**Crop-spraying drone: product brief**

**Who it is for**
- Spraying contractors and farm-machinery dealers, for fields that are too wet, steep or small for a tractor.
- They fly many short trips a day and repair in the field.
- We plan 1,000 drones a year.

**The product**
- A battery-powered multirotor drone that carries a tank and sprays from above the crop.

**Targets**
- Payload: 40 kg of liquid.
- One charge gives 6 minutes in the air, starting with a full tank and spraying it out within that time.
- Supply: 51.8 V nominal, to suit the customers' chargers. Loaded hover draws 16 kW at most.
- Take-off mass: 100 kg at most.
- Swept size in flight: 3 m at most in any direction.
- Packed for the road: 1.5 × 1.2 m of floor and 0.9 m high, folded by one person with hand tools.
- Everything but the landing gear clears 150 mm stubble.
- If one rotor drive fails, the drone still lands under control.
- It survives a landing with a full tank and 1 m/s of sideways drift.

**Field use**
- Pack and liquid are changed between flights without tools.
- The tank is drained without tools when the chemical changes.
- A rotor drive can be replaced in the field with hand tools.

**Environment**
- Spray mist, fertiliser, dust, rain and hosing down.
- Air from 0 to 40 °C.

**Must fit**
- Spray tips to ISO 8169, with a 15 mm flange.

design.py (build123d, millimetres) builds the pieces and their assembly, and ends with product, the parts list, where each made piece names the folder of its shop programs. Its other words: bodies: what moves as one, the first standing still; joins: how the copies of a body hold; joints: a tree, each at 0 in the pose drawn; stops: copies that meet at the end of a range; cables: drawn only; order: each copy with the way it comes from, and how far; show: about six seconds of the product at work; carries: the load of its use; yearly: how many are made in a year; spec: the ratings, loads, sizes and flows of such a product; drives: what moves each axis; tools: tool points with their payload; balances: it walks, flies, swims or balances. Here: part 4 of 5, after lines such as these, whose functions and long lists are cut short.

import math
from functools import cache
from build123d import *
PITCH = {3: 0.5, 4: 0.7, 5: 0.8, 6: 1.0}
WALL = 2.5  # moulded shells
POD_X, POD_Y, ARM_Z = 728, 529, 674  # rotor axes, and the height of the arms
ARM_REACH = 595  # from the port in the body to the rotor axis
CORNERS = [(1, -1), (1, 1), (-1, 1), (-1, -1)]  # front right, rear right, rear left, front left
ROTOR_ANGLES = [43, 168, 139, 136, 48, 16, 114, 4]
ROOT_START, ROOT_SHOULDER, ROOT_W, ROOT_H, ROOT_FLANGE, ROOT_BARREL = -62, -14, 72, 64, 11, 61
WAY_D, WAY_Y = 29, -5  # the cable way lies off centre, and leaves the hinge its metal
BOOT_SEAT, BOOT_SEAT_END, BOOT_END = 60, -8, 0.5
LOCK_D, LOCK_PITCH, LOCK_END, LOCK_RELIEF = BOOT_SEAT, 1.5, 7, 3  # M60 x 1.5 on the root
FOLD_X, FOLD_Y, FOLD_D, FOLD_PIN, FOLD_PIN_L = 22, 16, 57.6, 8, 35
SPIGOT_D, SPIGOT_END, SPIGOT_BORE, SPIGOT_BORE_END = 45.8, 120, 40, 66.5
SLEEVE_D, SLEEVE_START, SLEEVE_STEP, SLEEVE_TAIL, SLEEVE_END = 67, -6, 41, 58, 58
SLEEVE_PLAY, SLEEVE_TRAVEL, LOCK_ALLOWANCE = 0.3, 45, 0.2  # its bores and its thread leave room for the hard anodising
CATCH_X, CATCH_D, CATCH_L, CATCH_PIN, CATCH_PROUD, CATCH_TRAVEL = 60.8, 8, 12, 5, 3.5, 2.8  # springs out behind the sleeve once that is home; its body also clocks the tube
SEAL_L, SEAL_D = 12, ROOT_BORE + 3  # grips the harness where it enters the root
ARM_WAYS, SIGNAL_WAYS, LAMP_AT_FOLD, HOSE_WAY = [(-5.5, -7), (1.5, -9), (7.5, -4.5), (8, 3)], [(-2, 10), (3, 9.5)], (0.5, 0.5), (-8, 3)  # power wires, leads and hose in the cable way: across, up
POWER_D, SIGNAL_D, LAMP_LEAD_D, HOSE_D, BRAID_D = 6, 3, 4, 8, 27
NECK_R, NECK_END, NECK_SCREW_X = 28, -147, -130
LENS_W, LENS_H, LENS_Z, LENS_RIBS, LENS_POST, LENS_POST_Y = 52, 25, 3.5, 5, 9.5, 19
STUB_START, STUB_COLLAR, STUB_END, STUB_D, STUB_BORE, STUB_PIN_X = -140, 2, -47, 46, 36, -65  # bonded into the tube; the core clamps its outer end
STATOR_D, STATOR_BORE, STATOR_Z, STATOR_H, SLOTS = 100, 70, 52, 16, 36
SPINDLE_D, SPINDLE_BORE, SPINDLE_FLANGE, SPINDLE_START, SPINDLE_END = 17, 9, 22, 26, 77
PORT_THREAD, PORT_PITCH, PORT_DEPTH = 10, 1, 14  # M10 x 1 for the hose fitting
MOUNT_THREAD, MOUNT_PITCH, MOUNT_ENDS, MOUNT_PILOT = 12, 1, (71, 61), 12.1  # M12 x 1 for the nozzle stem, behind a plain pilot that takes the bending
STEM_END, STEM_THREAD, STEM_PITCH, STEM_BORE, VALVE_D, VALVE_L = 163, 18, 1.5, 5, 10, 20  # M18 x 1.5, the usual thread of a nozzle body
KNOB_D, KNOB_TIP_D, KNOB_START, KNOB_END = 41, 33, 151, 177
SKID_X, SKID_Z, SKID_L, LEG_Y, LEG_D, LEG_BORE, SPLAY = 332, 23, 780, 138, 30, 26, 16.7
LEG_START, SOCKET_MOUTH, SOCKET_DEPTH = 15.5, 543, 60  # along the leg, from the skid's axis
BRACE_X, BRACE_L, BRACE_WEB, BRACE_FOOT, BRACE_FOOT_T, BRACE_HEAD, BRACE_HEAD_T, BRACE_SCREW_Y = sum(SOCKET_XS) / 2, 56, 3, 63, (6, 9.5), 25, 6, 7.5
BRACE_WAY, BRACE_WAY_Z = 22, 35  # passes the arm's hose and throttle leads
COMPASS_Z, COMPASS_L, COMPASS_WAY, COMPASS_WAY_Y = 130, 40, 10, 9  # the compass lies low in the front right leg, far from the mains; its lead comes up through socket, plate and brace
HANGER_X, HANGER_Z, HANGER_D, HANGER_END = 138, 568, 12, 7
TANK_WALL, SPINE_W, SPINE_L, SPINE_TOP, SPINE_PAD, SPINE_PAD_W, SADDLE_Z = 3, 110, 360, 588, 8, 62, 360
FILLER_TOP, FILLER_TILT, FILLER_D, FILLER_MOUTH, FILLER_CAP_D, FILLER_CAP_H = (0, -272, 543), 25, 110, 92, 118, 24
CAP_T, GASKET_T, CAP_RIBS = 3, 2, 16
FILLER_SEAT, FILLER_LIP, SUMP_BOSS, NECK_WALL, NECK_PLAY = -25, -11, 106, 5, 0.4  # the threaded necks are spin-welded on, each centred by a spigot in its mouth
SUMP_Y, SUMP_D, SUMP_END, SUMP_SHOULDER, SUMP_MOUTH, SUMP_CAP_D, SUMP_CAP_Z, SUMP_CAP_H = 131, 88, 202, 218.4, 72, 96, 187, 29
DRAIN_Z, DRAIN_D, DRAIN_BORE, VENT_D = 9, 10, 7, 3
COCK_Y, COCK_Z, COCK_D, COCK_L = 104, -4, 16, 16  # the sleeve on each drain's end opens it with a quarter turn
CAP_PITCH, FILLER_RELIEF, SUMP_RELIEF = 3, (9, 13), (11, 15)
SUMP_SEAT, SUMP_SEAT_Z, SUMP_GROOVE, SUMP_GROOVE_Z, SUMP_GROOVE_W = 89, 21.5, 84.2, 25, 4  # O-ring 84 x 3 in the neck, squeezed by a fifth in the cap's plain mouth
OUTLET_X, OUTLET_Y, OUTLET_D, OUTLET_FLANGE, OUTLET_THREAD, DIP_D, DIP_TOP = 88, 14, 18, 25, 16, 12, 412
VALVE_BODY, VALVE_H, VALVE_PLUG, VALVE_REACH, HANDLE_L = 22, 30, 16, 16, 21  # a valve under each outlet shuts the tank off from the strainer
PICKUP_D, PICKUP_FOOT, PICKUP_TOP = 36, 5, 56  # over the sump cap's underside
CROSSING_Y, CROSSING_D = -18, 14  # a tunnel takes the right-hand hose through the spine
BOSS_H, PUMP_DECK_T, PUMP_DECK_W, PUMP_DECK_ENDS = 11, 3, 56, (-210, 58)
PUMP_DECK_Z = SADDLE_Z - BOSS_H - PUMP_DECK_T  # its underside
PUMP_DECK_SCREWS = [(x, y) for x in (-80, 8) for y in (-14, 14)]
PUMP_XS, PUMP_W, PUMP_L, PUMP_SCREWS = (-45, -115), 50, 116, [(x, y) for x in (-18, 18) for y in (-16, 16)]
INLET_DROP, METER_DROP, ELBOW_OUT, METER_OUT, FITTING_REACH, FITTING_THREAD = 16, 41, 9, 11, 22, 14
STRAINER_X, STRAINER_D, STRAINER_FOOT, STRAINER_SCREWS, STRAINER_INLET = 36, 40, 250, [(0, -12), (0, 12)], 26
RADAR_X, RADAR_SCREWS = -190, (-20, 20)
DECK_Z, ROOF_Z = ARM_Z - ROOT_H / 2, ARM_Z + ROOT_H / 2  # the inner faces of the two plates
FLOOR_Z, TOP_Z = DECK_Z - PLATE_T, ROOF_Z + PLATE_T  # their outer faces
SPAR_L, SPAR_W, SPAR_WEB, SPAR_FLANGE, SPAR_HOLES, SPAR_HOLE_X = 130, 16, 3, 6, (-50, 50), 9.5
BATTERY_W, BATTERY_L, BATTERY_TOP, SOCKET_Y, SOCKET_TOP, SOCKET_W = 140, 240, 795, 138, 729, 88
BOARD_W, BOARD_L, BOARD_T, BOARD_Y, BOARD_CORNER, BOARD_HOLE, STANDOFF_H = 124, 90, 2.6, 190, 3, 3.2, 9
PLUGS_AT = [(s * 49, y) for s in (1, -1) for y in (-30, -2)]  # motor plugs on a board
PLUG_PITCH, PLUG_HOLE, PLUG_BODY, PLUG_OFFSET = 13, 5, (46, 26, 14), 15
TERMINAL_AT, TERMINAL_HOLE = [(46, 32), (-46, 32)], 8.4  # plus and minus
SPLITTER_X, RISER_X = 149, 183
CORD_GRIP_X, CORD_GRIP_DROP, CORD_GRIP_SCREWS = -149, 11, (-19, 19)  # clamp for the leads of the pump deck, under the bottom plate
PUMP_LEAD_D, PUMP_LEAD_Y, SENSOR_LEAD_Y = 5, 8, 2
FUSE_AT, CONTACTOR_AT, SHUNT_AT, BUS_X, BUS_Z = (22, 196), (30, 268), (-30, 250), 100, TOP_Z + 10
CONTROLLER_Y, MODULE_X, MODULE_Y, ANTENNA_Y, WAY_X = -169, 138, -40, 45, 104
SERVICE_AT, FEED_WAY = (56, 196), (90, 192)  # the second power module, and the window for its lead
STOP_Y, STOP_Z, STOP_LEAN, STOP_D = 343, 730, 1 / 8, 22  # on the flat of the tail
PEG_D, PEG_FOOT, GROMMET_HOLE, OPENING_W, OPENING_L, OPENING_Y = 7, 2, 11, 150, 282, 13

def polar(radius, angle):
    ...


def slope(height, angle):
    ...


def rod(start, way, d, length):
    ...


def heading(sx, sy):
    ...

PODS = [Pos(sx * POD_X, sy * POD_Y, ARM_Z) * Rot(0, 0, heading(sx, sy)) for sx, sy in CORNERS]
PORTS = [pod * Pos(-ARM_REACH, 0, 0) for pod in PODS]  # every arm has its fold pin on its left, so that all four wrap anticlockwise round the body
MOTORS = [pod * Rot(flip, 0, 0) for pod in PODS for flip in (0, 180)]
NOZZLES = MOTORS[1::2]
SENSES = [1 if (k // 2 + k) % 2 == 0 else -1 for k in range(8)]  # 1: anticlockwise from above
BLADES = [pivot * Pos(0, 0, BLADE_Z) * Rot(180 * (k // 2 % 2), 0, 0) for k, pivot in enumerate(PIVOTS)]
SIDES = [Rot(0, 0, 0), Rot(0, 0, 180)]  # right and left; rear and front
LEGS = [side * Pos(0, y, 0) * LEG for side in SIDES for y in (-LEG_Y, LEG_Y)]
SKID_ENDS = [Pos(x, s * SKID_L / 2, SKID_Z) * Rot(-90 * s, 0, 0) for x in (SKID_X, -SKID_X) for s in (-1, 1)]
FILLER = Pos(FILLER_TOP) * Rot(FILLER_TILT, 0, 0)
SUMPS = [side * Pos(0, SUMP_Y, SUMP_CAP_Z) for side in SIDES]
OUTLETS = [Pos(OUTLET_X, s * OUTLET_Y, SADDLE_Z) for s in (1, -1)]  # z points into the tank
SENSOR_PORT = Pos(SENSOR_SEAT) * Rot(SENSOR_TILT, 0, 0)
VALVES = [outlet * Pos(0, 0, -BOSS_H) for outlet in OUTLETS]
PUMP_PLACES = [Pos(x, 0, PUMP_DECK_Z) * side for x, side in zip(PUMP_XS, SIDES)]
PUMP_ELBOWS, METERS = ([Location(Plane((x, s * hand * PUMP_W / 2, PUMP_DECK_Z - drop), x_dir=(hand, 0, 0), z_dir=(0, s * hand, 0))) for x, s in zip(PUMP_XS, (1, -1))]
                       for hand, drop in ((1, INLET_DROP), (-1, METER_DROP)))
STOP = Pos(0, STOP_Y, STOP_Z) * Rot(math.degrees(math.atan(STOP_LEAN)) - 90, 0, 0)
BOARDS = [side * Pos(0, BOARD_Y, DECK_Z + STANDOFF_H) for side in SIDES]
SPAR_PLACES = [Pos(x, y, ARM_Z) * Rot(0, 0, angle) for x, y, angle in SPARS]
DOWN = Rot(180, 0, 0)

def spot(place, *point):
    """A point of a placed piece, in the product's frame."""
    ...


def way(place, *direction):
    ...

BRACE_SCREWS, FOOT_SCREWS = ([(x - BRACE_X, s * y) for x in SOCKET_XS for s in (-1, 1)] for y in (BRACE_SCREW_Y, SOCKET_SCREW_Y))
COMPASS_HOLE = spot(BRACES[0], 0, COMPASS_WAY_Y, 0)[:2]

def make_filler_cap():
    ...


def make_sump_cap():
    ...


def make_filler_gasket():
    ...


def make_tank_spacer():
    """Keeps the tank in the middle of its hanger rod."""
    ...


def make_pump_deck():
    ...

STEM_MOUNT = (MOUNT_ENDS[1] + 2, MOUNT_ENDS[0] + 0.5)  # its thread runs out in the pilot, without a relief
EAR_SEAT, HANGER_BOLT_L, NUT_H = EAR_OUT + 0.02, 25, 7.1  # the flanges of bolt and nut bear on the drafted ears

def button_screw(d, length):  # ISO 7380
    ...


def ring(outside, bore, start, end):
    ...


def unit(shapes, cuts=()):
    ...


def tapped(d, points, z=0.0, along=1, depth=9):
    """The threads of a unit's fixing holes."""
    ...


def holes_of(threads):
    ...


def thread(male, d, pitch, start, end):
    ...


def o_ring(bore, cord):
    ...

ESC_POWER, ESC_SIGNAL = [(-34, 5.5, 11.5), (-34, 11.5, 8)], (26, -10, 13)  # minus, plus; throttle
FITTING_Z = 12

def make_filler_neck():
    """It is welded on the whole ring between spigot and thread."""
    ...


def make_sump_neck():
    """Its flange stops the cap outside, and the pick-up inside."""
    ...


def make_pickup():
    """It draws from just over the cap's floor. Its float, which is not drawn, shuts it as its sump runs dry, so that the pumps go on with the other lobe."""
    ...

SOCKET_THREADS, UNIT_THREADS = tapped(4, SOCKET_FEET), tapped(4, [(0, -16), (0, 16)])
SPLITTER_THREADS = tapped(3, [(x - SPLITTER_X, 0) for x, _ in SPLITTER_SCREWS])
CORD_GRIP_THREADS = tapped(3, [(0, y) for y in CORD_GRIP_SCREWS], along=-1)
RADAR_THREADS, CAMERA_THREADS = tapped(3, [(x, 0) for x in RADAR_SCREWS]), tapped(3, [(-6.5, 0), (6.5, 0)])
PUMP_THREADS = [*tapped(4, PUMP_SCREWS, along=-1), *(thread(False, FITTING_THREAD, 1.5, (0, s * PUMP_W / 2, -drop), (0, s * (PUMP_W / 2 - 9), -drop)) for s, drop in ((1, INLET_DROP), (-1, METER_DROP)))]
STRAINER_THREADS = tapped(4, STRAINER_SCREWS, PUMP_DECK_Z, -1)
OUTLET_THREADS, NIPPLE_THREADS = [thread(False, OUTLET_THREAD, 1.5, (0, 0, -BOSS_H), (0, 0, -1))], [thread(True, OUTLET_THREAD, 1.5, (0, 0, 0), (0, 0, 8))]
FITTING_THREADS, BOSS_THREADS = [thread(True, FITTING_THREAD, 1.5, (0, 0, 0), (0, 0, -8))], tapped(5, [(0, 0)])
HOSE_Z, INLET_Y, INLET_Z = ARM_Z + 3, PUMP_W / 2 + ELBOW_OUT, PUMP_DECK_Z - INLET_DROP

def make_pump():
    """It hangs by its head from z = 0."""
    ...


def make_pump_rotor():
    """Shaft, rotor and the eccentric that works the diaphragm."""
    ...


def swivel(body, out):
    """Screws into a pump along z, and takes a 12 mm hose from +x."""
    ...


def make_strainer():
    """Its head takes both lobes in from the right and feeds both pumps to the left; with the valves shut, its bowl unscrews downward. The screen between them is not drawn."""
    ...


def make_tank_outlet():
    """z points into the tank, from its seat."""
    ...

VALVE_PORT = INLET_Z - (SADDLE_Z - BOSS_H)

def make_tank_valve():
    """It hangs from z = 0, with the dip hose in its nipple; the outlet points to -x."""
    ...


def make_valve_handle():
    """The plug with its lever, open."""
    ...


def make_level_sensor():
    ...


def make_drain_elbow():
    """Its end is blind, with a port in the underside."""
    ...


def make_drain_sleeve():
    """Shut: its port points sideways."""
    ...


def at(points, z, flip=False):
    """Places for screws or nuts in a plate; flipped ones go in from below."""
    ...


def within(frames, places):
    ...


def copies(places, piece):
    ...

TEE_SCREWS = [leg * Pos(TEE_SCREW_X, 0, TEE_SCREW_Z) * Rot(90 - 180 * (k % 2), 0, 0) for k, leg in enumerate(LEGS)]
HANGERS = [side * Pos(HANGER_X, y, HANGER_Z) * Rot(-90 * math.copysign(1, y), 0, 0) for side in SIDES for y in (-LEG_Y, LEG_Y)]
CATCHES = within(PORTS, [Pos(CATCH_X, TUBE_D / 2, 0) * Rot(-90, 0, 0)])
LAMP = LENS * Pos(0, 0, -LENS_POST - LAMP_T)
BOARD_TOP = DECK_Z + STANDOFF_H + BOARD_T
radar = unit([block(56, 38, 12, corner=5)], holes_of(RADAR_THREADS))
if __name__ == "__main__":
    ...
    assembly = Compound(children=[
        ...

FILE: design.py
        *copies(within(SIDES, [Pos(SPINE_W / 2 + SPINE_PAD, y, HANGER_Z) * Rot(0, 90, 0) for y in (-LEG_Y, LEG_Y)]), make_tank_spacer()),  # Tank spacer
        FILLER * make_filler_neck(),  # Filler neck-1
        *copies(within(SIDES, [Pos(0, SUMP_Y, 0)]), make_sump_neck()),  # Sump neck
        FILLER * DOWN * make_filler_cap(),  # Filler cap-1
        FILLER * DOWN * Pos(0, 0, CAP_T) * make_filler_gasket(),  # Filler gasket-1
        FILLER * DOWN * ring(6.5, VENT_D, 1.5, CAP_T + 7),  # Vent valve-1
        *copies(SUMPS, make_sump_cap()),  # Sump cap
        *copies(within(SUMPS, [Pos(0, 0, SUMP_GROOVE_Z)]), o_ring(84, 3)),  # Sump seal
        *copies(SUMPS, make_drain_elbow()),  # Drain elbow
        *copies(SUMPS, make_drain_sleeve()),  # Drain sleeve
        *copies(SUMPS, make_pickup()),  # Pickup
        *copies(OUTLETS, make_tank_outlet()),  # Tank outlet
        *copies(VALVES, make_tank_valve()),  # Tank valve
        *copies(VALVES, make_valve_handle()),  # Valve handle
        SENSOR_PORT * make_tank_outlet(),  # Sensor boss-1
        SENSOR_PORT * Pos(0, 0, -BOSS_H) * make_level_sensor(),  # Level sensor-1

        *copies(at(PUMP_DECK_SCREWS, SADDLE_Z - BOSS_H), unit([rod((0, 0, 0), (0, 0, 1), 18, BOSS_H)], holes_of(BOSS_THREADS))),  # Deck boss
        Pos(0, 0, PUMP_DECK_Z) * make_pump_deck(),  # Pump deck-1
        *copies(at(PUMP_DECK_SCREWS, PUMP_DECK_Z, True), button_screw(5, 10)),  # Deck screw
        *copies(PUMP_PLACES, make_pump()),  # Pump
        *copies(PUMP_PLACES, make_pump_rotor()),  # Pump rotor
        *copies(PUMP_ELBOWS, swivel(17, ELBOW_OUT)),  # Pump elbow
        *copies(METERS, swivel(24, METER_OUT)),  # Flow meter
        Pos(STRAINER_X, 0, 0) * make_strainer(),  # Strainer-1
        Pos(RADAR_X, 0, PUMP_DECK_Z) * Rot(0, 0, 90) * DOWN * radar,  # Height radar-1
    ])


# ---------------------------------------------------------------- the product
WHITE, GREEN, BLACK, GREY, DARK = "#f4f4f2 plastic", "#6fb92c plastic", "#232323 plastic", "#9a9da0 plastic", "#262626 paint"
TRANSLUCENT, ANODISED, HARD_ANODISED = "#e4e6e3 translucent plastic", "#262626 anodised", "#2e2e30 hard anodised"
CARBON, CAST, BAR, STRONG_BAR, SHEET = "#302f2e plastic", "aluminium A380", "aluminium 6061-T6", "aluminium 7075-T6", "aluminium 5052-H32"


def made(name, material, finish, **more):
    return {name: {"folder": name.lower().replace(" ", "_"), "material": material, "finish": finish, **more}}


def bought(name, what, finish=None, material=None, grams=None, **more):
    known = {"finish": finish, "material": material, "grams": grams}
    return {name: {"bought": what, **{key: value for key, value in known.items() if value}, **more}}


def named(name, *numbers):
    return [f"{name}-{n + 1}" for n in numbers]


def batch(name, k, size=1):
    """The k-th set of that many copies."""
    return named(name, *range(k * size, (k + 1) * size))


def one(name, k=0):
    return f"{name}-{k + 1}"


def blade_name(k, part="blade"):
    sense = SENSES[k // 2]
    return one(f"{'Anticlockwise' if sense > 0 else 'Clockwise'} {part}", sum(SENSES[n // 2] == sense for n in range(k)))


PUMP = "diaphragm pump with brushless motor and driver, 40-80 V 60 W, 5 l/min at 3.5 bar, self-priming, IP67, CAN, flow meter input"
MOTOR = "frameless brushless motor, outrunner 10016, 36 slots, 42 poles, 110 rpm/V, 52 V 2.2 kW, 6 kW peak, with a key and three 5 mm phase pins"
CATCH = "smooth-bodied spring plunger 8 x 12 with a straight 5 mm pin, 2.8 mm travel, 6 to 12 N"
VALVE = "quarter-turn angle valve 10, M16 x 1.5 swivel with a push-in for 12 mm hose, outlet for 16 mm hose, FKM seals"
TANK_FITTING = "spin-weld tank fitting M16 x 1.5 for an 18 hole"
COCK = "elbow drain cock with a weld spigot 10 and a quarter-turn sleeve, FKM seals"
pieces = {
    **made("Canopy", "PC-ABS", WHITE), **made("Belly", "PC-ABS", GREEN), **made("Roof panel", "PC-ABS", GREEN),
    **made("Bottom plate", BAR, ANODISED), **made("Top plate", BAR, ANODISED), **made("Spar", BAR, "aluminium", threads=tapped(4, [(SPAR_HOLE_X, y) for y in SPAR_HOLES], -ROOT_H / 2, 1, SPAR_FLANGE)),
    **made("Leg brace", BAR, "aluminium", threads=tapped(5, FOOT_SCREWS, depth=BRACE_FOOT_T[0]) + tapped(5, BRACE_SCREWS, ROOT_H, -1, BRACE_HEAD_T)),
    **made("Battery tray", SHEET, "aluminium"), **made("Radar bracket", SHEET, "aluminium"),
    # Both boards are lacquered against spray after their test
    **made("Distribution board", "FR4", "green plastic"), **made("Lamp board", "FR4", "white plastic"),
    **made("Arm root", STRONG_BAR, HARD_ANODISED, threads=[thread(True, LOCK_D, LOCK_PITCH, (LOCK_END, 0, 0), (BOOT_SEAT_END + 1, 0, 0))]),
    **made("Port boot", "rubber EPDM", "black rubber"), **made("Harness seal", "rubber EPDM", "black rubber"),
    **made("Knuckle", STRONG_BAR, HARD_ANODISED), **made("Pod stub", BAR, "aluminium", threads=tapped(4, [(NECK_SCREW_X, 0)], -SPIGOT_D / 2, 1, 5)),
    **made("Lock sleeve", BAR, HARD_ANODISED, threads=[thread(False, LOCK_D, LOCK_PITCH, (SLEEVE_START, 0, 0), (LOCK_END, 0, 0))]),
    **made("Pod core", CAST, DARK), **made("Upper pod shell", "PC-ABS", WHITE), **made("Lower pod shell", "PC-ABS", GREEN), **made("Lens", "PC", "#dcdad6 translucent plastic"),
    # The thermal pads are cut from ceramic-filled silicone gap filler of 3 W/m K
    **made("Thermal pad", "silicone", "#7fa3c8 rubber"), **made("Motor base", CAST, DARK), **made("Bell", CAST, DARK), **made("Hub", CAST, DARK),
    **made("Spindle", "stainless steel 303", "stainless steel", threads=[thread(False, PORT_THREAD, PORT_PITCH, (0, 0, SPINDLE_START), (0, 0, SPINDLE_START + PORT_DEPTH)),
                                                                         thread(False, MOUNT_THREAD, MOUNT_PITCH, *((0, 0, z) for z in MOUNT_ENDS))]),
    **made("Bearing spacer", BAR, "aluminium"), **made("Inner spacer", BAR, "aluminium"), **made("Motor shim", "phenolic laminate", "#7a4a22 plastic"),
    **made("Motor cover", SHEET, ANODISED), **made("Hub plate", BAR, ANODISED),
    **made("Anticlockwise blade", "PA6-GF30", "#3b3936 plastic"), **made("Clockwise blade", "PA6-GF30", "#3b3936 plastic"),
    **made("Anticlockwise blade core", "PA6-GF30", "#3b3936 plastic"), **made("Clockwise blade core", "PA6-GF30", "#3b3936 plastic"),
    **made("Nozzle stem", "stainless steel 316", "#262626 stainless steel", threads=[thread(True, MOUNT_THREAD, MOUNT_PITCH, *((0, 0, z) for z in STEM_MOUNT)), thread(True, STEM_THREAD, STEM_PITCH, (0, 0, STEM_END), (0, 0, KNOB_START))]),
    **made("Nozzle collar", "acetal (POM)", BLACK),
    **made("Nozzle cap", "acetal (POM)", BLACK, threads=[thread(False, STEM_THREAD, STEM_PITCH, (0, 0, KNOB_START), (0, 0, STEM_END + 0.5))]),
    **made("Leg socket", "PA6-GF30", GREEN), **made("Tee", "PA6-GF30", BLACK), **made("Foot sleeve", "rubber EPDM", "#2c2c2c rubber"), **made("End plug", "rubber EPDM", "#2c2c2c rubber"),
    **made("Tank", "HDPE", TRANSLUCENT), **made("Pump deck", SHEET, ANODISED),
    **made("Filler cap", "PP", GREY, threads=[thread(False, FILLER_D, CAP_PITCH, (0, 0, FILLER_CAP_H), (0, 0, FILLER_RELIEF[1]))]),
    **made("Sump cap", "PP", GREY, threads=[thread(False, SUMP_D, CAP_PITCH, (0, 0, SUMP_SEAT_Z), (0, 0, SUMP_RELIEF[1]))]),
    **made("Filler gasket", "rubber FKM", "black rubber"), **made("Hanger rod", STRONG_BAR, ANODISED), **made("Tank spacer", "acetal (POM)", BLACK),

    # The carbon tubes come cut and drilled from their maker
    **bought("Arm tube", "roll-wrapped twill carbon fibre tube 50 x 46, to length", CARBON, "carbon fibre", 230),
    **bought("Leg", "roll-wrapped twill carbon fibre tube 30 x 26, to length", CARBON, "carbon fibre", 160),
    **bought("Skid", "roll-wrapped twill carbon fibre tube 30 x 26 x 780", CARBON, "carbon fibre", 213),
    **bought("Stator", MOTOR, "copper", "electrical steel M270-35A", 520), **bought("Magnet ring", MOTOR, "steel", "steel", 215),
    **bought("Motor controller", "potted field-oriented motor controller 80 V, 120 A, 150 A peak, three floating sealed 5 mm phase sockets, sealed throttle and telemetry plug, aluminium case", DARK, "aluminium", 160),
    **bought("Bearing inner ring", "BEARING 6903"), **bought("Bearing outer ring", "BEARING 6903"),
    **bought("Circlip", "circlip DIN 471 17 x 1", "stainless steel", "stainless spring steel 301", 1, flexible=True),
    **bought("Blade washer", "PTFE shim washer 10.3 x 28 x 0.5", BLACK, "PTFE", 0.6), **bought("Pivot bush", "stainless spacer 10 x 6.2 x 18", "stainless steel", "stainless steel 303", 7),
    **bought("Hub plug", "rubber blanking plug for a 16 hole", "black rubber", "rubber EPDM", 1), **bought("Grommet", "rubber grommet 6.6 x 11 x 2.5", "black rubber", "rubber EPDM", 1),
    **bought("Battery", "hard-cased lithium battery pack 14S 51.8 V 30 Ah, 35 C peak, with protection board, thermistor, switch and four latches", "#45484c plastic", "PC-ABS", 10200),
    **bought("Battery cushion", "self-adhesive EPDM foam strip 120 x 16 x 3", "#555555 rubber", "foam", 1),
    **bought("Guide pad", "self-adhesive nylon slide pad 100 x 50 x 4", "white plastic", "PA6", 22),
    **bought("Ball stud", "ball stud 8 with a self-tapping 4.2 thread", "stainless steel", "stainless steel 303", 4, threads=[thread(True, 4.2, -1.4, (0, 0, PEG_FOOT), (0, 0, PEG_FOOT + 10))]),
    **bought("Battery socket", "floating blind-mate battery socket 100 V 500 A, 1000 A peak, keyed, with plus, minus and data pins", "#e0a010 plastic", "PA6", 130, threads=SOCKET_THREADS),
    **bought("Main fuse", "fuse 500 A 80 V in its holder", BLACK, "PA6", 70, threads=UNIT_THREADS),
    **bought("Contactor", "main contactor 100 V 500 A, 1000 A peak, with a 36-72 V coil on an economiser, precharge and enable loop", BLACK, "PA6", 190, threads=UNIT_THREADS),
    **bought("Current shunt", "current shunt 1000 A with minus busbar and sense plug", "brass", "brass", 110, threads=UNIT_THREADS),
    # Each plug or lug is one piece with its socket or post; only that half is soldered to the board
    **bought("Motor plug", "keyed and latching right-angle board socket with its plug, two 7 mm contacts, 80 A lasting, 150 A peak", "#e8b414 plastic", "PA6", 26),
    **bought("Power terminal", "solder-in M8 brass terminal post with screw and ring lug, 300 A, 600 A peak", "tin", "brass", 32),
    **bought("Damping pad", "self-adhesive damping foam 64 x 40 x 3", "#555555 rubber", "foam", 2),
    **bought("Flight controller", "flight controller 12 V 5 W, two supply inputs joined by ideal diodes, current-limited ports, two inertial units and barometer, eight throttle outputs, sealed case and plugs", "aluminium", "aluminium", 90),
    **bought("Power module", "potted power module 20-100 V to 12 V 5 A, fused, with shunt amplifier", DARK, "aluminium", 50), **bought("Receiver", "radio receiver 12 V 2 W with motor-cut relay", BLACK, "ABS", 35),
    **bought("Antenna", "RTK satellite receiver with antenna, on a mast, 12 V 1.5 W, CAN; a pair gives the heading", "white plastic", "ABS", 60),
    **bought("Compass", "potted three-axis compass 12 V 0.3 W, CAN, M8 plug, in a rubber boot for a 26 bore", "black rubber", "rubber EPDM", 20),
    **bought("Lead bush", "split rubber bush for a 10 hole and a 3 mm lead", "black rubber", "rubber EPDM", 1),
    **bought("Height radar", "24 GHz height radar 12 V 2 W, CAN, IP67", BLACK, "PBT-GF30", 45, threads=RADAR_THREADS),
    **bought("Obstacle radar", "77 GHz obstacle radar 12 V 3 W", BLACK, "PBT-GF30", 45, threads=RADAR_THREADS),
    **bought("Camera", "camera module 12 V 1 W", BLACK, "aluminium", 18, threads=CAMERA_THREADS),
    **bought("Stop button", "sealed latching mushroom stop button M22 x 1, normally closed, 60 V 1 A", "red plastic", "PA6", 28, threads=[thread(True, STOP_D, 1, (0, 0, 0), (0, 0, -10))]),
    **bought("Button nut", "panel nut M22 x 1", BLACK, "PA6", 2, threads=[thread(False, STOP_D, 1, (0, 0, -WALL - 0.1), (0, 0, -WALL - 5.1))]),
    **bought("Pump", PUMP, BLACK, "PP", 340, threads=PUMP_THREADS), **bought("Pump rotor", PUMP, "steel", "steel", 90),
    **bought("Flow meter", "flow meter 0.5-8 l/min 12 V, IP67, M14 x 1.5 swivel, push-in for 12 mm hose", BLACK, "acetal (POM)", 30, threads=FITTING_THREADS),
    **bought("Pump elbow", "swivel push-in elbow M14 x 1.5 for 12 mm hose", BLACK, "acetal (POM)", 10, threads=FITTING_THREADS),
    **bought("Hose splitter", "push-in manifold, 12 mm to twice 8 mm, 10 bar", BLACK, "acetal (POM)", 35, threads=SPLITTER_THREADS),
    **bought("Cord grip", "hinged strain relief clamp for four leads, with two M3 inserts", BLACK, "PA6", 8, threads=CORD_GRIP_THREADS),
    **bought("Level sensor", "hydrostatic level sensor 0-0.5 m 12 V, IP67, M16 x 1.5", WHITE, "PP", 16, threads=NIPPLE_THREADS),
    **bought("Hose fitting", "push-in fitting M10 x 1 for 8 mm hose", "#2a5fc0 plastic", "acetal (POM)", 5, threads=[thread(True, PORT_THREAD, PORT_PITCH, (0, 0, SPINDLE_START), (0, 0, SPINDLE_START + 7))]),
    **bought("Anti-drip valve", "check valve cartridge 10 x 20, opens at 0.7 bar, FKM", "white plastic", "acetal (POM)", 2),
    **bought("Tip gasket", "flat gasket 6 x 15 x 1.5", "black rubber", "rubber FKM", 0.4),
    **bought("Nozzle tip", "ceramic hollow-cone spray tip ISO 8169, 1.8 l/min at 3 bar", "#d8d2c0 plastic", "ceramic", 2),
    **bought("Vent valve", "duckbill vent valve 6", "black rubber", "rubber FKM", 1), **bought("Sump seal", "ORING 84x3", None, "rubber FKM"),
    **bought("Drain elbow", COCK, "#161616 plastic", "PP", 9), **bought("Drain sleeve", COCK, "#161616 plastic", "PP", 2),
    **bought("Tank valve", VALVE, GREY, "PP", 14, threads=NIPPLE_THREADS), **bought("Valve handle", VALVE, GREY, "PP", 6),
    **bought("Pickup", "foot valve with a low-level float shut-off, push-in for 12 mm hose, on a spider for a 78 neck", WHITE, "PP", 22),
    **bought("Strainer", "suction strainer 40, 50 mesh, push-in for two 16 mm and two 12 mm hoses", GREY, "PP", 90, threads=STRAINER_THREADS),
    **bought("Filler neck", "spin-weld tank neck, thread 110 x 3, for a 92 hole", TRANSLUCENT, "HDPE", 35, threads=[thread(True, FILLER_D, CAP_PITCH, (0, 0, FILLER_LIP), (0, 0, FILLER_SEAT))]),
    **bought("Sump neck", "spin-weld tank neck, thread 88 x 3, with seal groove, for a 72 hole", TRANSLUCENT, "HDPE", 24, threads=[thread(True, SUMP_D, CAP_PITCH, (0, 0, SUMP_END), (0, 0, SUMP_CAP_Z + SUMP_SEAT_Z))]),
    **bought("Tank outlet", TANK_FITTING, TRANSLUCENT, "HDPE", 4, threads=OUTLET_THREADS), **bought("Sensor boss", TANK_FITTING, TRANSLUCENT, "HDPE", 4, threads=OUTLET_THREADS),
    **bought("Deck boss", "spin-weld boss 18 x 11 with a blind M5 insert", TRANSLUCENT, "HDPE", 5, threads=BOSS_THREADS),

    **bought("Clinch nut", "CLINCH M4"), **bought("Standoff", "STANDOFF M3x12"), **bought("Drag ring", "ORING 47.5x2.5", None, "rubber FKM"), **bought("Stem seal", "ORING 6.5x1.5", None, "rubber FKM"),
    **bought("Fold pin", "heavy-duty coiled spring pin ISO 8748 8 x 35, hardened stainless, greased", "stainless steel", "stainless steel 420", 10),
    **bought("Catch", CATCH, "stainless steel", "stainless steel 303", 3), **bought("Catch pin", CATCH, "stainless steel", "stainless steel 303", 1),
    **bought("Friction ring", "ORING 10x2.5", None, "rubber FKM"), **bought("Socket washer", "ISO7089 M5", "stainless steel"),
    **bought("Hanger bolt", "flanged button head screw ISO 7380-2 M5 x 25", "#262626 stainless steel", "stainless steel 304", 5, threads=[thread(True, 5, PITCH[5], (0, 0, 0), (0, 0, -HANGER_BOLT_L))]),
    **bought("Hanger nut", "flanged nylon-insert nut DIN 6926 M5", "stainless steel", "stainless steel 304", 2, threads=tapped(5, [(0, 0)], depth=NUT_H)), **bought("Tee nut", "ISO10511 M4", "stainless steel"),
    **bought("Root dowel", "ISO2338 6x12", "stainless steel"), **bought("Stub pin", "ISO2338 4x8", "stainless steel"),
    **bought("Core dowel", "hollow dowel 7 x 4.3 x 5", "stainless steel", "stainless steel 303", 1),
    **bought("Canopy screw", "TAPPING 4.2x16", "stainless steel"), **bought("Lamp screw", "TAPPING 2.2x6.5", "stainless steel"),
}
# Every screw that goes into metal without a lock nut has a patch of thread lock
SCREWS = {"Spar screw": "ISO7380 M4x10", "Root screw": "ISO7380 M5x12", "Cover screw": "ISO7380 M4x10", "Unit screw": "ISO7380 M4x10", "Board screw": "ISO7380 M3x8", "Sensor screw": "ISO7380 M3x8",
          "Clamp screw": "ISO4762 M5x25", "Controller screw": "ISO7380 M5x8", "Core screw": "ISO4762 M4x20", "Shell screw": "ISO7380 M3x8", "Neck screw": "ISO7380 M4x10", "Motor screw": "ISO4762 M5x16", "Hub screw": "ISO4762 M4x16",
          "Pivot bolt": "ISO10642 M6x35", "Socket screw": "ISO4762 M5x16", "Brace screw": "ISO7380 M5x10", "Deck screw": "ISO7380 M5x10", "Tee screw": "ISO7380 M4x20"}
for name, size in SCREWS.items():
    pieces.update(bought(name, size, "#262626 stainless steel" if name in ("Hub screw", "Pivot bolt", "Shell screw") else "stainless steel"))

ARMS = ["front right", "rear right", "rear left", "front left"]
ROTORS = [f"{arm} {level} rotor" for arm in ARMS for level in ("upper", "lower")]
PUMPS = ["right pump", "left pump"]
UP, BELOW = [0, 0, 1], [0, 0, -1]
UNLOCKED = 360 * SLEEVE_TRAVEL / LOCK_PITCH
# Before the arms fold, each hub is turned across its arm and both blades are laid back along it
HUBS_ACROSS = {rotor: round(SENSES[k] * (heading(*CORNERS[k // 2]) + 90 - ROTOR_ANGLES[k])) % 360 for k, rotor in enumerate(ROTORS)}
BLADES_BACK = {f"{rotor} blade {n}": angle for rotor in ROTORS for n, angle in ((1, 90), (2, -90))}
bodies, joins, joints, stops, drives, order = {"frame": []}, [], [], [], [], []


def put(names, direction=None, travel=None, **more):
    step = {"put": [names] if isinstance(names, str) else names}
    return {**step, "from": list(direction), "travel": travel, **more} if direction else step


def join(kind, first, *others):
    joins.extend([other, first, kind] for other in others)


# Centre frame and what it carries. Boards are changed from above, with the canopy and the top deck off.
join("press", "Bottom plate-1", *batch("Clinch nut", 0, 6), *batch("Standoff", 0, 8), "Lead bush-1")
# The flight electronics are stuck down with double-sided tape
join("glue", "Top plate-1", "Damping pad-1", "Power module-1", "Power module-2", "Receiver-1", "Antenna-1", "Antenna-2")
join("glue", "Damping pad-1", "Flight controller-1")
join("glue", "Battery tray-1", *batch("Battery cushion", 0, 2))
join("snap", "Top plate-1", "Battery-1")
join("snap", "Canopy-1", *batch("Grommet", 0, 4))
for n in range(4):
    join("snap", one("Grommet", n), one("Ball stud", n))
    join("glue", one("Spar", n), one("Guide pad", n))
    join("press", one("Arm root", n), *batch("Root dowel", n, 2), *batch("Root dowel", n + 4, 2))
    order += [{"group": one("Spar", n), "steps": [put(one("Spar", n)), put(one("Guide pad", n), way(SPAR_PLACES[n], -1, 0, 0), 10)]},
              {"group": one("Arm root", n), "steps": [put(one("Arm root", n)), put(batch("Root dowel", n, 2), BELOW, 15), put(batch("Root dowel", n + 4, 2), UP, 15)]}]
order += [put("Bottom plate-1"), put(batch("Clinch nut", 0, 6), UP, 10), put(batch("Standoff", 0, 8), BELOW, 20), *(put("@" + spar, UP, 20) for spar in batch("Spar", 0, 4)), put("Battery tray-1", BELOW, 20),
          put(batch("Spar screw", 0, 8), BELOW, 20), *(put("@" + root, UP, 20) for root in batch("Arm root", 0, 4)), put(batch("Root screw", 0, 16), BELOW, 20), *(put(one("Harness seal", a), way(port, -1, 0, 0), 15) for a, port in enumerate(PORTS)),
          put(batch("Leg brace", 0, 4), UP, 20), put("Lead bush-1", BELOW, 20), put(batch("Leg socket", 0, 4), BELOW, 20), put(batch("Socket washer", 0, 16), BELOW, 20), put(batch("Socket screw", 0, 16), BELOW, 20)]
for k, board in enumerate(batch("Distribution board", 0, 2)):
    join("solder", board, *batch("Motor plug", k, 4), *batch("Power terminal", k, 2))
    order += [{"group": board, "steps": [put(board), put(batch("Motor plug", k, 4) + batch("Power terminal", k, 2), UP, 20)]}, put("@" + board, UP, 80)]
order += [put(batch("Board screw", 0, 8), UP, 20), put("Cord grip-1", BELOW, 20), put(batch("Sensor screw", 5, 2), UP, 20), put(batch("Hose splitter", 0, 2), UP, 80), put(batch("Sensor screw", 0, 4), BELOW, 20),
          put("Camera-1", BELOW, 20), put(batch("Sensor screw", 2, 2), UP, 20),
          {"group": "nose radar", "steps": [put("Radar bracket-1"), put("Obstacle radar-1", (0, -1, 0), 20), put(batch("Sensor screw", 3, 2), (0, 1, 0), 30)]},
          put("@nose radar", (0, -1, 0), 40), put(batch("Cover screw", 0, 2), BELOW, 20),
          {"group": "top deck", "steps": [put("Top plate-1"), put(["Battery socket-1", "Main fuse-1", "Contactor-1", "Current shunt-1"], UP, 20), put(batch("Unit screw", 0, 8), BELOW, 20)]},
          put("@top deck", UP, 40), put(batch("Spar screw", 1, 8) + batch("Root screw", 1, 16) + batch("Brace screw", 0, 16), UP, 20),
          put(["Damping pad-1", "Power module-1", "Power module-2", "Receiver-1", "Antenna-1", "Antenna-2"], UP, 30), put("Flight controller-1", UP, 30)]

# Arms, pods and rotors. Four screws take a hub off with its blades, and four more, reached between the bell's spokes, the whole motor, which unplugs as it lifts.
# With both motors off, the shells come off and the core opens for a new controller; an arm comes off at its fold pin.
for a, arm in enumerate(ARMS):
    out, back, pin_axis, fold, lock = way(PORTS[a], 1, 0, 0), way(PORTS[a], -1, 0, 0), way(PORTS[a], 0, 0, 1), f"{arm} fold", f"{arm} lock"
    root, knuckle, tube, stub, sleeve, lens = (one(name, a) for name in ("Arm root", "Knuckle", "Arm tube", "Pod stub", "Lock sleeve", "Lens"))
    bodies[arm] = [knuckle, tube, stub, lens, *batch("Lamp screw", a, 2),
                   *(one(name, a) for name in ("Drag ring", "Catch", "Stub pin", "Upper pod shell", "Lower pod shell", "Neck screw", "Lamp board", "Hose fitting", "Nozzle stem", "Nozzle collar", "Stem seal", "Anti-drip valve", "Tip gasket", "Nozzle tip", "Nozzle cap"))]
    catch, catch_pin, catch_way = f"{arm} catch", one("Catch pin", a), way(CATCHES[a], 0, 0, -1)
    bodies[lock], bodies[catch] = [sleeve], [catch_pin]
    join("press", root, one("Fold pin", a), one("Port boot", a), one("Harness seal", a))
    join("glue", tube, knuckle, stub)
    join("glue", knuckle, one("Catch", a))
    join("press", one("Nozzle stem", a), one("Nozzle collar", a))
    join("press", stub, one("Stub pin", a))
    join("clamp", stub, *batch("Pod core", a, 2))
    join("glue", one("Lower pod shell", a), lens)
    join("press", one("Hub plate", 2 * a), one("Hub plug", a))
    # The arms all fold the same way round, so each reaches its stop at 90 degrees wherever its neighbours stand. The tight pin keeps a folded arm where it is put.
    # The sleeve's thread runs out after 13 mm, and it slides the rest of its way
    joints += [{"name": fold, "type": "hinge", "on": "frame", "moves": arm, "at": spot(PORTS[a], FOLD_X, FOLD_Y, 0), "axis": pin_axis, "range": [0, 90],
                "after": {**HUBS_ACROSS, **BLADES_BACK, catch: CATCH_TRAVEL, lock: UNLOCKED}, "holds_by": [one("Fold pin", a), knuckle]},
               {"name": lock, "type": "screw", "on": arm, "moves": lock, "at": spot(PORTS[a], SLEEVE_START, 0, 0), "axis": out, "pitch": LOCK_PITCH, "range": [0, UNLOCKED], "after": {catch: CATCH_TRAVEL}, "comes_out": True},
               {"name": catch, "type": "slide", "on": arm, "moves": catch, "at": spot(CATCHES[a], 0, 0, 0), "axis": catch_way, "range": [0, CATCH_TRAVEL]}]
    stops += [{"joint": fold, "at": angle, "between": [knuckle, root]} for angle in (0, 90)]
    halves, motors = [], []
    for k in (2 * a, 2 * a + 1):
        rotor, up, down = ROTORS[k], way(MOTORS[k], 0, 0, 1), way(MOTORS[k], 0, 0, -1)
        core, base, spindle, stator, bell_k, magnets, clip = (one(name, k) for name in ("Pod core", "Motor base", "Spindle", "Stator", "Bell", "Magnet ring", "Circlip"))
        inner, outer, washers = batch("Bearing inner ring", k, 2), batch("Bearing outer ring", k, 2), batch("Blade washer", k, 4)
        bodies[arm] += [core, base, spindle, stator, clip, *inner, *(one(name, k) for name in ("Thermal pad", "Motor controller", "Motor shim", "Inner spacer", "Core screw", "Core dowel", "Clamp screw")),
                        *batch("Motor screw", k, 4), *batch("Controller screw", k, 4), *batch("Shell screw", k, 3)]
        bodies[rotor] = [bell_k, magnets, *outer, *washers, *(one(name, k) for name in ("Bearing spacer", "Motor cover", "Hub", "Hub plate")), *batch("Hub screw", k, 4),
                         *(copy for name in ("Pivot bolt", "Pivot bush", "Friction ring") for copy in batch(name, k, 2)), *[one("Hub plug", a)] * (1 - k % 2)]
        join("press", base, spindle)
        join("glue", base, stator)
        join("glue", bell_k, magnets)
        join("press", bell_k, *outer)
        join("press", spindle, *inner)
        join("snap", spindle, clip)
        joints.append({"name": rotor, "type": "hinge", "on": arm, "moves": rotor, "at": spot(MOTORS[k], 0, 0, STATOR_Z + STATOR_H / 2), "axis": [0, 0, SENSES[k]]})
        drives.append({"joint": rotor, "by": [stator, magnets], "rated": 5.5, "peak": 12, "speed": 27000})
        for n in (2 * k, 2 * k + 1):
            name = f"{rotor} blade {n % 2 + 1}"
            bodies[name] = [blade_name(n), blade_name(n, "blade core")]
            join("overmould", blade_name(n, "blade core"), blade_name(n))
            order.append({"group": name, "steps": [put(blade_name(n, "blade core")), put(blade_name(n), UP, 30)]})
            joints.append({"name": name, "type": "hinge", "on": rotor, "moves": name, "at": spot(BLADES[n], 0, 0, 0), "axis": UP, "range": [-90, 90], "holds_by": [one("Blade washer", 2 * n + 1), blade_name(n)]})
        halves += [{"group": core, "steps": [put(core), put(one("Thermal pad", k), down, 40), put(one("Motor controller", k), down, 40), put(batch("Controller screw", k, 4), down, 30),
                                             *[put(batch("Core dowel", a, 2), down, 15)] * (k % 2)]}, put("@" + core, up, 40)]
        motors += [{"group": bell_k, "steps": [put(bell_k), put(magnets, down, 30), put([inner[0], outer[0]], up, 40), put([one("Bearing spacer", k), one("Inner spacer", k)], up, 30), put([inner[1], outer[1]], up, 20)]},
                   {"group": base, "steps": [put(base), put(spindle, down, 60), put(stator, up, 30), *[put(one("Hose fitting", a), down, 15)] * (k % 2), put(batch("Motor screw", k, 4), up, 55),
                                             put("@" + bell_k, up, 40), put(clip, up, 10)]},
                   put(one("Motor shim", k), up, 15), put("@" + base, up, 40), put(one("Motor cover", k), up, 10), put(one("Hub", k), up, 15), put(batch("Hub screw", k, 4), up, 25),
                   put(batch("Pivot bush", k, 2), up, 25), put(batch("Friction ring", k, 2), up, 25), put(washers[::2], up, 25),
                   *(put(f"@{rotor} blade {n}", up, 25) for n in (1, 2)), put(washers[1::2], up, 10), put(one("Hub plate", k), up, 10), put(batch("Pivot bolt", k, 2), up, 40)]
    order += [put(one("Port boot", a), out, 50), put(knuckle, out, 20), put(one("Fold pin", a), pin_axis, 40), put(one("Drag ring", a), out, 90), put(tube, out, 90),
              put([one("Catch", a), catch_pin], way(CATCHES[a], 0, 0, 1), 20), put(stub, out, 80), put(sleeve, out, ARM_REACH, aside={catch_pin: way(CATCHES[a], 0, 0, -CATCH_TRAVEL)}), put(one("Stub pin", a), UP, 15), *halves,
              *(put([one("Core screw", k), one("Clamp screw", k)], way(MOTORS[k], 0, 0, 1), 70) for k in (2 * a, 2 * a + 1)),
              put(one("Lower pod shell", a), BELOW, 85), put([*batch("Shell screw", 2 * a + 1, 3), one("Neck screw", a)], BELOW, 35),
              {"group": lens, "steps": [put(lens), put(one("Lamp board", a), back, 10), put(batch("Lamp screw", a, 2), back, 15)]}, put("@" + lens, UP, 40),
              put(one("Upper pod shell", a), UP, 85), put(batch("Shell screw", 2 * a, 3), UP, 35), *motors, put(one("Hub plug", a), UP, 10),
              {"group": f"{arm} stem", "steps": [put(one("Nozzle stem", a)), put(one("Nozzle collar", a), UP, 95), put(one("Stem seal", a), UP, 15)]}, put(f"@{arm} stem", BELOW, 65),
              put(one("Anti-drip valve", a), BELOW, 25), put(one("Tip gasket", a), BELOW, 10), put(one("Nozzle tip", a), BELOW, 10), put(one("Nozzle cap", a), BELOW, 25)]

# Shells, tank and landing gear
FILLER_AXIS = way(FILLER, 0, 0, 1)
bodies["filler cap"] = ["Filler cap-1", "Filler gasket-1", "Vent valve-1"]
joints.append({"name": "filler cap", "type": "screw", "on": "frame", "moves": "filler cap", "at": FILLER_TOP, "axis": FILLER_AXIS, "pitch": CAP_PITCH, "range": [0, 1800], "comes_out": True})
join("press", "Filler cap-1", "Filler gasket-1", "Vent valve-1")
join("weld", "Tank-1", "Filler neck-1", *batch("Sump neck", 0, 2), *batch("Tank outlet", 0, 2), "Sensor boss-1", *batch("Deck boss", 0, 4))
deck_steps = [put("Pump deck-1"), put(["Strainer-1", "Height radar-1"], BELOW, 20)]
for k, name in enumerate(PUMPS):
    bodies[name] = [one("Pump rotor", k)]
    joints.append({"name": name, "type": "hinge", "on": "frame", "moves": name, "at": spot(PUMP_PLACES[k], 0, 0, -PUMP_L / 2), "axis": UP})
    drives.append({"joint": name, "by": [one("Pump", k), one("Pump rotor", k)], "rated": 0.15, "peak": 0.3, "speed": 18000})
    deck_steps += [put([one("Pump", k), one("Pump rotor", k)], BELOW, 130), put(one("Pump elbow", k), way(PUMP_ELBOWS[k], 0, 0, 1), 35), put(one("Flow meter", k), way(METERS[k], 0, 0, 1), 35)]
# Each dip hose goes in with its valve, and is drawn out through its sump to take the pick-up.
# The pump deck slides in from the left, onto the hoses of both valves, and comes out again with four screws and its plugs undone.
SENSOR_AXIS = way(SENSOR_PORT, 0, 0, -1)
tank_steps = [put("Tank-1"), put("Filler neck-1", FILLER_AXIS, 30), put(batch("Sump neck", 0, 2), BELOW, 20), put(batch("Deck boss", 0, 4) + batch("Tank outlet", 0, 2), BELOW, 200), put("Sensor boss-1", SENSOR_AXIS, 200),
              *(put([one("Tank valve", k), one("Valve handle", k)], BELOW, 170) for k in (0, 1)), put(batch("Pickup", 0, 2), BELOW, 50),
              {"group": "pump deck", "steps": [*deck_steps, put(named("Unit screw", *range(8, 18)) + batch("Sensor screw", 4, 2), UP, 20)]},
              {"put": ["@pump deck"], "path": [(0, 0, -4), (-300, 0, 0)]}, put(batch("Deck screw", 0, 4), BELOW, 160), put("Level sensor-1", SENSOR_AXIS, 60),
              put(batch("Hanger rod", 0, 2), (1, 0, 0), 210), put(batch("Sump seal", 0, 2), BELOW, 20)]
gear_steps = []
join("press", "Leg-1", "Compass-1")
for k, side in enumerate(SIDES):
    cap, skid, outward, down_leg = one("Sump cap", k), one("Skid", k), way(side, 1, 0, 0), way(LEGS[2 * k], 0, 0, -1)
    join("weld", cap, one("Drain elbow", k))
    join("press", one("Sump neck", k), one("Pickup", k))
    valve, drain = (f"{('rear', 'front')[k]} {name}" for name in ("valve", "drain"))
    bodies[valve], bodies[drain] = [one("Valve handle", k)], [one("Drain sleeve", k)]
    joints += [{"name": valve, "type": "hinge", "on": "frame", "moves": valve, "at": spot(VALVES[k], 0, 0, VALVE_PORT), "axis": UP, "range": [0, 90], "holds_by": [one("Tank valve", k), one("Valve handle", k)]},
               {"name": drain, "type": "hinge", "on": "frame", "moves": drain, "at": spot(SUMPS[k], 0, COCK_Y, COCK_Z), "axis": way(side, 0, 1, 0), "range": [0, 90], "holds_by": [one("Drain elbow", k), one("Drain sleeve", k)]}]
    tank_steps += [put(batch("Tank spacer", k, 2), outward, 100),
                   {"group": cap, "steps": [put(cap), put([one("Drain elbow", k), one("Drain sleeve", k)], way(side, 0, 1, 0), 15)]}, put("@" + cap, BELOW, 45)]
    skid_steps = [put(skid)]
    for n in (2 * k, 2 * k + 1):
        join("glue", one("Tee", n), skid, one("Leg", n))
        join("clamp", one("Leg socket", n), one("Leg", n))
        join("press", skid, one("Foot sleeve", n), one("End plug", n))
        skid_steps += [put(one("Tee", n), way(HANGERS[n], 0, 0, 1), 300), put(one("Leg", n), way(LEGS[n], 0, 0, 1), 60), put(one("Tee screw", n), way(TEE_SCREWS[n], 0, 0, 1), 40),
                       put(one("Tee nut", n), way(TEE_SCREWS[n], 0, 0, -1), 30)]
    skid_steps += [put("Compass-1", way(LEGS[0], 0, 0, 1), SOCKET_MOUTH)] * (k == 0)
    for n in (2 * k, 2 * k + 1):
        skid_steps += [put(one("Foot sleeve", n), way(SKID_ENDS[n], 0, 0, 1), 210), put(one("End plug", n), way(SKID_ENDS[n], 0, 0, 1), 30)]
    gear_steps += [{"group": skid, "steps": skid_steps}, put("@" + skid, down_leg, 70)]
for n, hanger in enumerate(HANGERS):
    head, tail = way(hanger, 0, 0, 1), way(hanger, 0, 0, -1)
    gear_steps += [put(one("Hanger bolt", n), head, 55), put(one("Hanger nut", n), tail, 15)]
order += [put("Belly-1", BELOW, 170), put(named("Cover screw", 2, 3, 4, 5), BELOW, 60),
          {"group": "canopy", "steps": [put("Canopy-1"), put(batch("Grommet", 0, 4), UP, 50), put("Stop button-1", way(STOP, 0, 0, 1), 40), put("Button nut-1", way(STOP, 0, 0, -1), 35)]},
          put("@canopy", UP, 130), put(batch("Canopy screw", 0, 6), BELOW, 135),
          {"group": "filler cap", "steps": [put("Filler cap-1"), put(["Filler gasket-1", "Vent valve-1"], way(FILLER, 0, 0, -1), 30)]},
          {"group": "tank", "steps": [*tank_steps, put("@filler cap", FILLER_AXIS, 30)]}, put("@tank", BELOW, 60), *gear_steps,
          put(batch("Battery cushion", 0, 2), UP, 220), put("Battery-1", UP, 220),
          {"group": "roof", "steps": [put("Roof panel-1"), put(batch("Ball stud", 0, 4), BELOW, 20)]}, put("@roof", UP, 90)]


def cable(d, finish, corners, body="frame"):
    """A run through corners, each eased to a bend of 3.3 diameters. body: one for all, or one for each corner."""
    points, owners = [Vector(c) for c in corners], [body] * len(corners) if isinstance(body, str) else body
    ways = [(b - a).normalized() for a, b in zip(points, points[1:])]
    through = [(owners[0], points[0], ways[0])]
    for owner, p, a, b in zip(owners[1:], points[1:-1], ways, ways[1:]):
        reach = max(1, slope(3.3 * d, a.get_angle(b) / 2))
        through += [(owner, p - a * reach, a), (owner, p + b * reach, b)] if a.get_angle(b) > 1 else [(owner, p, (a + b).normalized())]
    through.append((owners[-1], points[-1], ways[-1]))
    return {"d": d, "finish": finish, "through": [[owner, [round(v, 2) for v in p], [round(v, 3) for v in u]] for owner, p, u in through]}


RED, BLUE, LEAD, HOSE = "red rubber", "blue rubber", "black rubber", "#dfe6ea plastic"
cables = []

# Supply rails, drivers and inputs:
#   Pack, 51.8 V (58.8 full), 310 A in loaded hover and 960 A for seconds: battery -> socket -> 500 A fuse -> contactor -> both distribution boards, on 9 mm (25 mm2) cable; minus returns through the shunt.
#     Plus and minus of the front board run side by side. The compass, down in a leg, sees about 4 uT from all the mains in a loaded hover; the two satellite receivers give the heading as well.
#   Each rotor motor: three 5 mm phase pins in its own 80 V controller (64 A in hover, 140 A peak), fed with 39 A (120 A peak) by a 6 mm (8 AWG) pair, an 80 A plug (150 A peak) and an 80 A fuse on the nearer board.
#     Each controller has its own 3 mm throttle lead from the flight controller, so that one failed plug stops one rotor of eight. No brakes or encoders.
#   Each pump: its built-in driver, 51.8 V 1.2 A, from a 3 A fuse on one of the boards; CAN runs in the same 5 mm cable, and its flow meter plugs into the driver.
#   Flight rail, 12 V 5 A from the first power module, which is fed from the socket ahead of the main fuse and reads the shunt: only the flight controller, and through a current-limited port each
#     the receiver, satellite receivers, compass, obstacle radar, camera and level sensor. The pack reports charge and temperature through the socket's data lead.
#   Service rail, 12 V 5 A from the second power module, to the rear board's feed plug and by the link to the front board: each lamp behind its own 0.5 A fuse, and each bus plug behind 2 A.
#     The rear bus plug feeds the height radar. The front one takes CAN and this rail to the flight controller's second input, behind a diode, so that either module alone keeps it and the receiver up.
#   Stop: the contactor's coil is fed from its own input stud and returns to the shunt. Its enable loop runs through the stop button and the receiver's motor-cut relay; either one cuts all drives.
#   All signal plugs are sealed and latch, and on the boards each use has its own number of pins: lamps 2, feed 3, bus 4, pump 6, link 8.
#   The leads to the pump deck leave by a cord grip and the left arch, and unplug at their units.
# Spray: a pick-up in each sump -> dip hose -> tank valve -> strainer -> both pumps -> flow meters -> a splitter on each side -> front and rear nozzle.
PLUG_Z, LUG_Z, PLUG_END, LUG_END = BOARD_TOP + PLUG_BODY[2] / 2, BOARD_TOP + 7, PLUGS_AT[0][0] + PLUG_OFFSET + PLUG_BODY[0] / 2, BOARD_Y + TERMINAL_AT[0][1] + 23
BOARD_PLUGS = {"right lamp": (22, 19), "left lamp": (-22, 19), "bus": (0, 20), "link": (0, -20), "pump": (-10, -35), "feed": (14, -4)}  # as on the rear board
POD_WAYS, THROTTLE_WAY, LAMP_WAY, POD_HOSE = [end[1:] for end in ESC_POWER], (-13, 3), (2, -4), (-6, FITTING_Z)  # in the stub: across, up
SPREAD_R, COIL_R, COIL_START, COIL_END, COIL_STEPS = 15, 20, 230, 410, 12
# Front right and rear left, the hose crosses to its hole in the seal: one power wire and the lamp lead pass under it, and one throttle lead over it
WIRE_DIP, LAMP_DIP, THROTTLE_RISE = (-95, 5, -10), (-105, 5, -4), (-90, -9, 10)  # from the port


def board_plug(k, name, height):
    """The last two corners of a lead that drops onto a board."""
    x, y, _ = spot(BOARDS[k], *BOARD_PLUGS[name], 0)
    return [(x, y, height), (x, y, BOARD_TOP)]


def coiled(start, end, through_middle):
    """In the tube the harness makes two loose turns. They give it about 80 mm of slack: the fold takes 50, and lifting a lower motor off its hose takes 40."""
    first, last = (math.degrees(math.atan2(z, y)) for y, z in (start, end))
    halfway = (0, 0) if through_middle else polar(SPREAD_R, first + ((last - first + 180) % 360 - 180) / 2)
    turns = [(COIL_START + (COIL_END - COIL_START) * n / COIL_STEPS, *polar(COIL_R, last + 720 * n / COIL_STEPS)) for n in range(1, COIL_STEPS)]
    return [(SPIGOT_END + 25, *((0, 0) if through_middle else polar(SPREAD_R, first))), (SPIGOT_END + 55, *halfway), (COIL_START - 14, *polar(SPREAD_R, last)), *turns, (COIL_END + 14, *polar(SPREAD_R, last)), (ARM_REACH + STUB_START - 4, *end)]


LUG_X, FC_Z, FC_FRONT, FC_BACK = TERMINAL_AT[0][0], TOP_Z + 12, CONTROLLER_Y - 23, CONTROLLER_Y + 23
for a, (arm, (sx, sy)) in enumerate(zip(ARMS, CORNERS)):
    def run(d, finish, inside, at_fold, at_pod, outside):
        fold = [(x, at_fold[0] + WAY_Y, at_fold[1]) for x in (ROOT_START - 10, FOLD_X - 24, FOLD_X + 24, SPIGOT_END)]
        arm_run = [spot(PORTS[a], *p) for p in (*fold, *coiled(at_fold, at_pod, finish == HOSE), (ARM_REACH - 115, *at_pod))]
        cables.append(cable(d, finish, [*inside, *arm_run, *outside], ["frame"] * (len(inside) + 2) + [arm] * (len(arm_run) + len(outside) - 2)))

    wire_dip, lamp_dip, throttle_rise = ([spot(PORTS[a], *corner)] * (sx != sy) for corner in (WIRE_DIP, LAMP_DIP, THROTTLE_RISE))
    for n, at_fold in enumerate(ARM_WAYS[::sx * sy]):
        lower, plus = divmod(3 - n if sx == sy else n, 2)
        motor, y = MOTORS[2 * a + lower], sy * (BOARD_Y + PLUGS_AT[n // 2][1] + PLUG_PITCH * (n % 2 - 0.5))
        run(POWER_D, RED if plus else LEAD, [(sx * PLUG_END, y, PLUG_Z), (sx * (PLUG_END + 24), y, PLUG_Z), *wire_dip * (n == 0)], at_fold, [-v if lower else v for v in POD_WAYS[plus]], [spot(motor, *ESC_POWER[plus])])
    for lower, motor in enumerate(MOTORS[2 * a:2 * a + 2]):
        n = lower + 1 + sy
        x, y, drop, level = sx * (8 + 5 * n), FC_BACK + 22 - 4 * n, sx * (112 + 4 * n), 694 - 4 * lower
        inside = [(x, FC_BACK, 726), (x, y, 726), (sx * 88, y, 726), (drop, -104, 726), (drop, -104, level), *[(drop, 100, level)] * (sy > 0),
                  *((sx * (BRACE_X - 4 - 2 * lower), sy * (LEG_Y + y), DECK_Z + BRACE_WAY_Z + 5 - 4 * lower) for y in (-12, 12))]
        run(SIGNAL_D, BLUE, inside + throttle_rise * lower, SIGNAL_WAYS[::sx * sy][lower], [-v if lower else v for v in THROTTLE_WAY], [spot(motor, -36, *THROTTLE_WAY), spot(motor, 0, -13, 6), spot(motor, 16, *ESC_SIGNAL[1:]), spot(motor, *ESC_SIGNAL)])
    run(LAMP_LEAD_D, BLUE, board_plug(sy < 0, "right lamp" if sx == sy else "left lamp", ARM_Z + 7)[::-1] + lamp_dip, LAMP_AT_FOLD, LAMP_WAY,
        [spot(PODS[a], -40, *LAMP_WAY), spot(PODS[a], -10, 8, -1), spot(PODS[a], 12, 8, 0), spot(PODS[a], 40, 0, LENS_Z), spot(PODS[a] * LAMP, 0, 0, 0)])
    run(HOSE_D, HOSE, [(sx * x, sy * y, HOSE_Z) for x, y in ((SPLITTER_X, 26), (SPLITTER_X, 60), (BRACE_X - 1, 112), (BRACE_X + 2, LEG_Y + 8))], HOSE_WAY, POD_HOSE, [spot(PODS[a], -60, *POD_HOSE), spot(PODS[a], 0, 0, FITTING_Z), spot(NOZZLES[a], 0, 0, SPINDLE_START - 2)])
    # A braided sleeve guards the harness across the fold
    cables.append(cable(BRAID_D, "#303030 plastic", [spot(PORTS[a], x, WAY_Y, 0) for x in (ROOT_START + SEAL_L + 3, SPIGOT_END - 20)], ["frame", arm]))

RISE_X, LEAD_X = RADAR_X, 11 - RISER_X  # where the hoses and the leads climb the tank's left waist


def up_waist(y, window):
    """A lead's corners from the tank's waist through the left arch and the cord grip, to under a window of the bottom plate."""
    level = FLOOR_Z - CORD_GRIP_DROP
    return [(LEAD_X - 6, y, 500), (LEAD_X, y, 570), (LEAD_X, y, level), (CORD_GRIP_X + 14, y, level), (-WAY_X, window, level - 6)]


for k, (s, pump, elbow, meter) in enumerate(zip((1, -1), PUMP_PLACES, PUMP_ELBOWS, METERS)):
    x, y, z = spot(meter, FITTING_REACH, 0, METER_OUT)
    across = [(RISE_X, CROSSING_Y, 480), (RISE_X, CROSSING_Y, HANGER_Z), (70, CROSSING_Y, HANGER_Z), (RISER_X, 0, HANGER_Z)] if s > 0 else [(RISE_X, 0, 520), (-RISER_X, 0, 590)]
    cables += [cable(DIP_D, HOSE, [spot(SUMPS[k], 0, 0, PICKUP_TOP - 10), (0, s * SUMP_Y, DIP_TOP), (OUTLET_X, s * OUTLET_Y, DIP_TOP), spot(VALVES[k], 0, 0, 0)]),
               cable(16, HOSE, [(OUTLET_X - VALVE_REACH, s * OUTLET_Y, INLET_Z), (STRAINER_X + STRAINER_INLET, s * OUTLET_Y, INLET_Z)]),
               cable(12, HOSE, [(STRAINER_X - FITTING_REACH, s * INLET_Y, INLET_Z), spot(elbow, FITTING_REACH, 0, ELBOW_OUT)]),
               cable(12, LEAD, [(x, y, z), (RISE_X, y, z), (RISE_X, y, 390), *across, (s * RISER_X, 0, DECK_Z + 6)]),
               cable(3, BLUE, [spot(pump, *p) for p in ((0, -40, -METER_DROP - 12), (0, -40, -72), (0, 0.5 - PUMP_W / 2, -72))]),
               cable(PUMP_LEAD_D, LEAD, [spot(pump, 0, 0.5 - PUMP_W / 2, -85), spot(pump, 0, -48, -85), (LEAD_X - 8, -s * 48, PUMP_DECK_Z - 85), (LEAD_X - 8, -s * 48, 430), *up_waist(-s * PUMP_LEAD_Y, -s * 55),
                               (-WAY_X, -s * 55, 682), (-WAY_X, -s * 150, 682), *board_plug(1 - k, "pump", 674)])]

for s, finish, source in ((1, RED, CONTACTOR_AT[1] + 23), (-1, LEAD, SHUNT_AT[1] + 26)):
    x, turn = (0, -285) if s > 0 else (10, -296)  # the minus runs inside the plus, and crosses to its post ahead of the board
    start = [(CONTACTOR_AT[0] - 25, CONTACTOR_AT[1], 740), (-92, CONTACTOR_AT[1], 740)] if s > 0 else [(SHUNT_AT[0] + 8, SHUNT_AT[1] - 17, 732), (-86, SHUNT_AT[1] - 17, 732)]
    front = [(x - BUS_X, 130, BUS_Z - 2), (x - BUS_X, -140, BUS_Z - 2), (x - LUG_X - 8, -222, BUS_Z + 1), (x - LUG_X, turn, BUS_Z + 1), (x - LUG_X, turn, LUG_Z), *[(LUG_X, turn, LUG_Z)] * (s < 0), (-s * LUG_X, -LUG_END, LUG_Z)]
    cables += [cable(9, finish, [(s * LUG_X, source, BUS_Z + 1), (s * LUG_X, 323, BUS_Z + 1), (s * LUG_X, 323, LUG_Z), (s * LUG_X, LUG_END, LUG_Z)]), cable(9, finish, start + front)]
cables += [
    cable(12, RED, [(FUSE_AT[0], SOCKET_Y + 12, BUS_Z), (FUSE_AT[0], FUSE_AT[1] - 24, BUS_Z)]),
    cable(12, RED, [(FUSE_AT[0], FUSE_AT[1] + 24, BUS_Z), (FUSE_AT[0], CONTACTOR_AT[1] - 23, BUS_Z)]),
    cable(12, LEAD, [(-FUSE_AT[0], SOCKET_Y + 12, BUS_Z), (-FUSE_AT[0], SHUNT_AT[1] - 26, BUS_Z)]),
    cable(4, RED, [(SOCKET_W / 2, SOCKET_Y, 720), (84, SOCKET_Y, 720), (108, 100, 730), (108, 20, 730), (124, 6, 717), (124, MODULE_Y + 30, 717)]),  # plus to the first power module
    cable(4, LEAD, [(-44, 251, TOP_Z + 17), (-44, 251, 754), (70, 215, 754), (104, 130, 737), (104, 30, 741), (131, 2, 742), (131, -20, 742), (131, -20, TOP_Z + 14)]),  # its minus, and the shunt's sense pair
    cable(4, RED, [(SOCKET_W / 2 - 3, SOCKET_Y + 12, 716), (SOCKET_W / 2 - 3, SERVICE_AT[1] - 30, 716)]),  # plus, minus and output of the second power module
    cable(4, LEAD, [(SHUNT_AT[0] + 22, SHUNT_AT[1] - 17, 734), (20, SHUNT_AT[1] - 17, 738), (SERVICE_AT[0], 210, 740), (SERVICE_AT[0], 210, TOP_Z + 14)]),
    cable(4, BLUE, [(SERVICE_AT[0] + 18, FEED_WAY[1], 718), (*FEED_WAY, 718), (*FEED_WAY, 690), *board_plug(0, "feed", 690)]),
    cable(3, BLUE, [*(spot(LEGS[0], 0, 0, z) for z in (COMPASS_Z + COMPASS_L, SOCKET_MOUTH + SOCKET_DEPTH + 8)), (*COMPASS_HOLE, FLOOR_Z - 8), (*COMPASS_HOLE, 668), (100, -126, 668),
                    (62, -200, 692), (28, -216, 700), (28, -216, FC_Z), (28, FC_FRONT, FC_Z)]),  # the compass
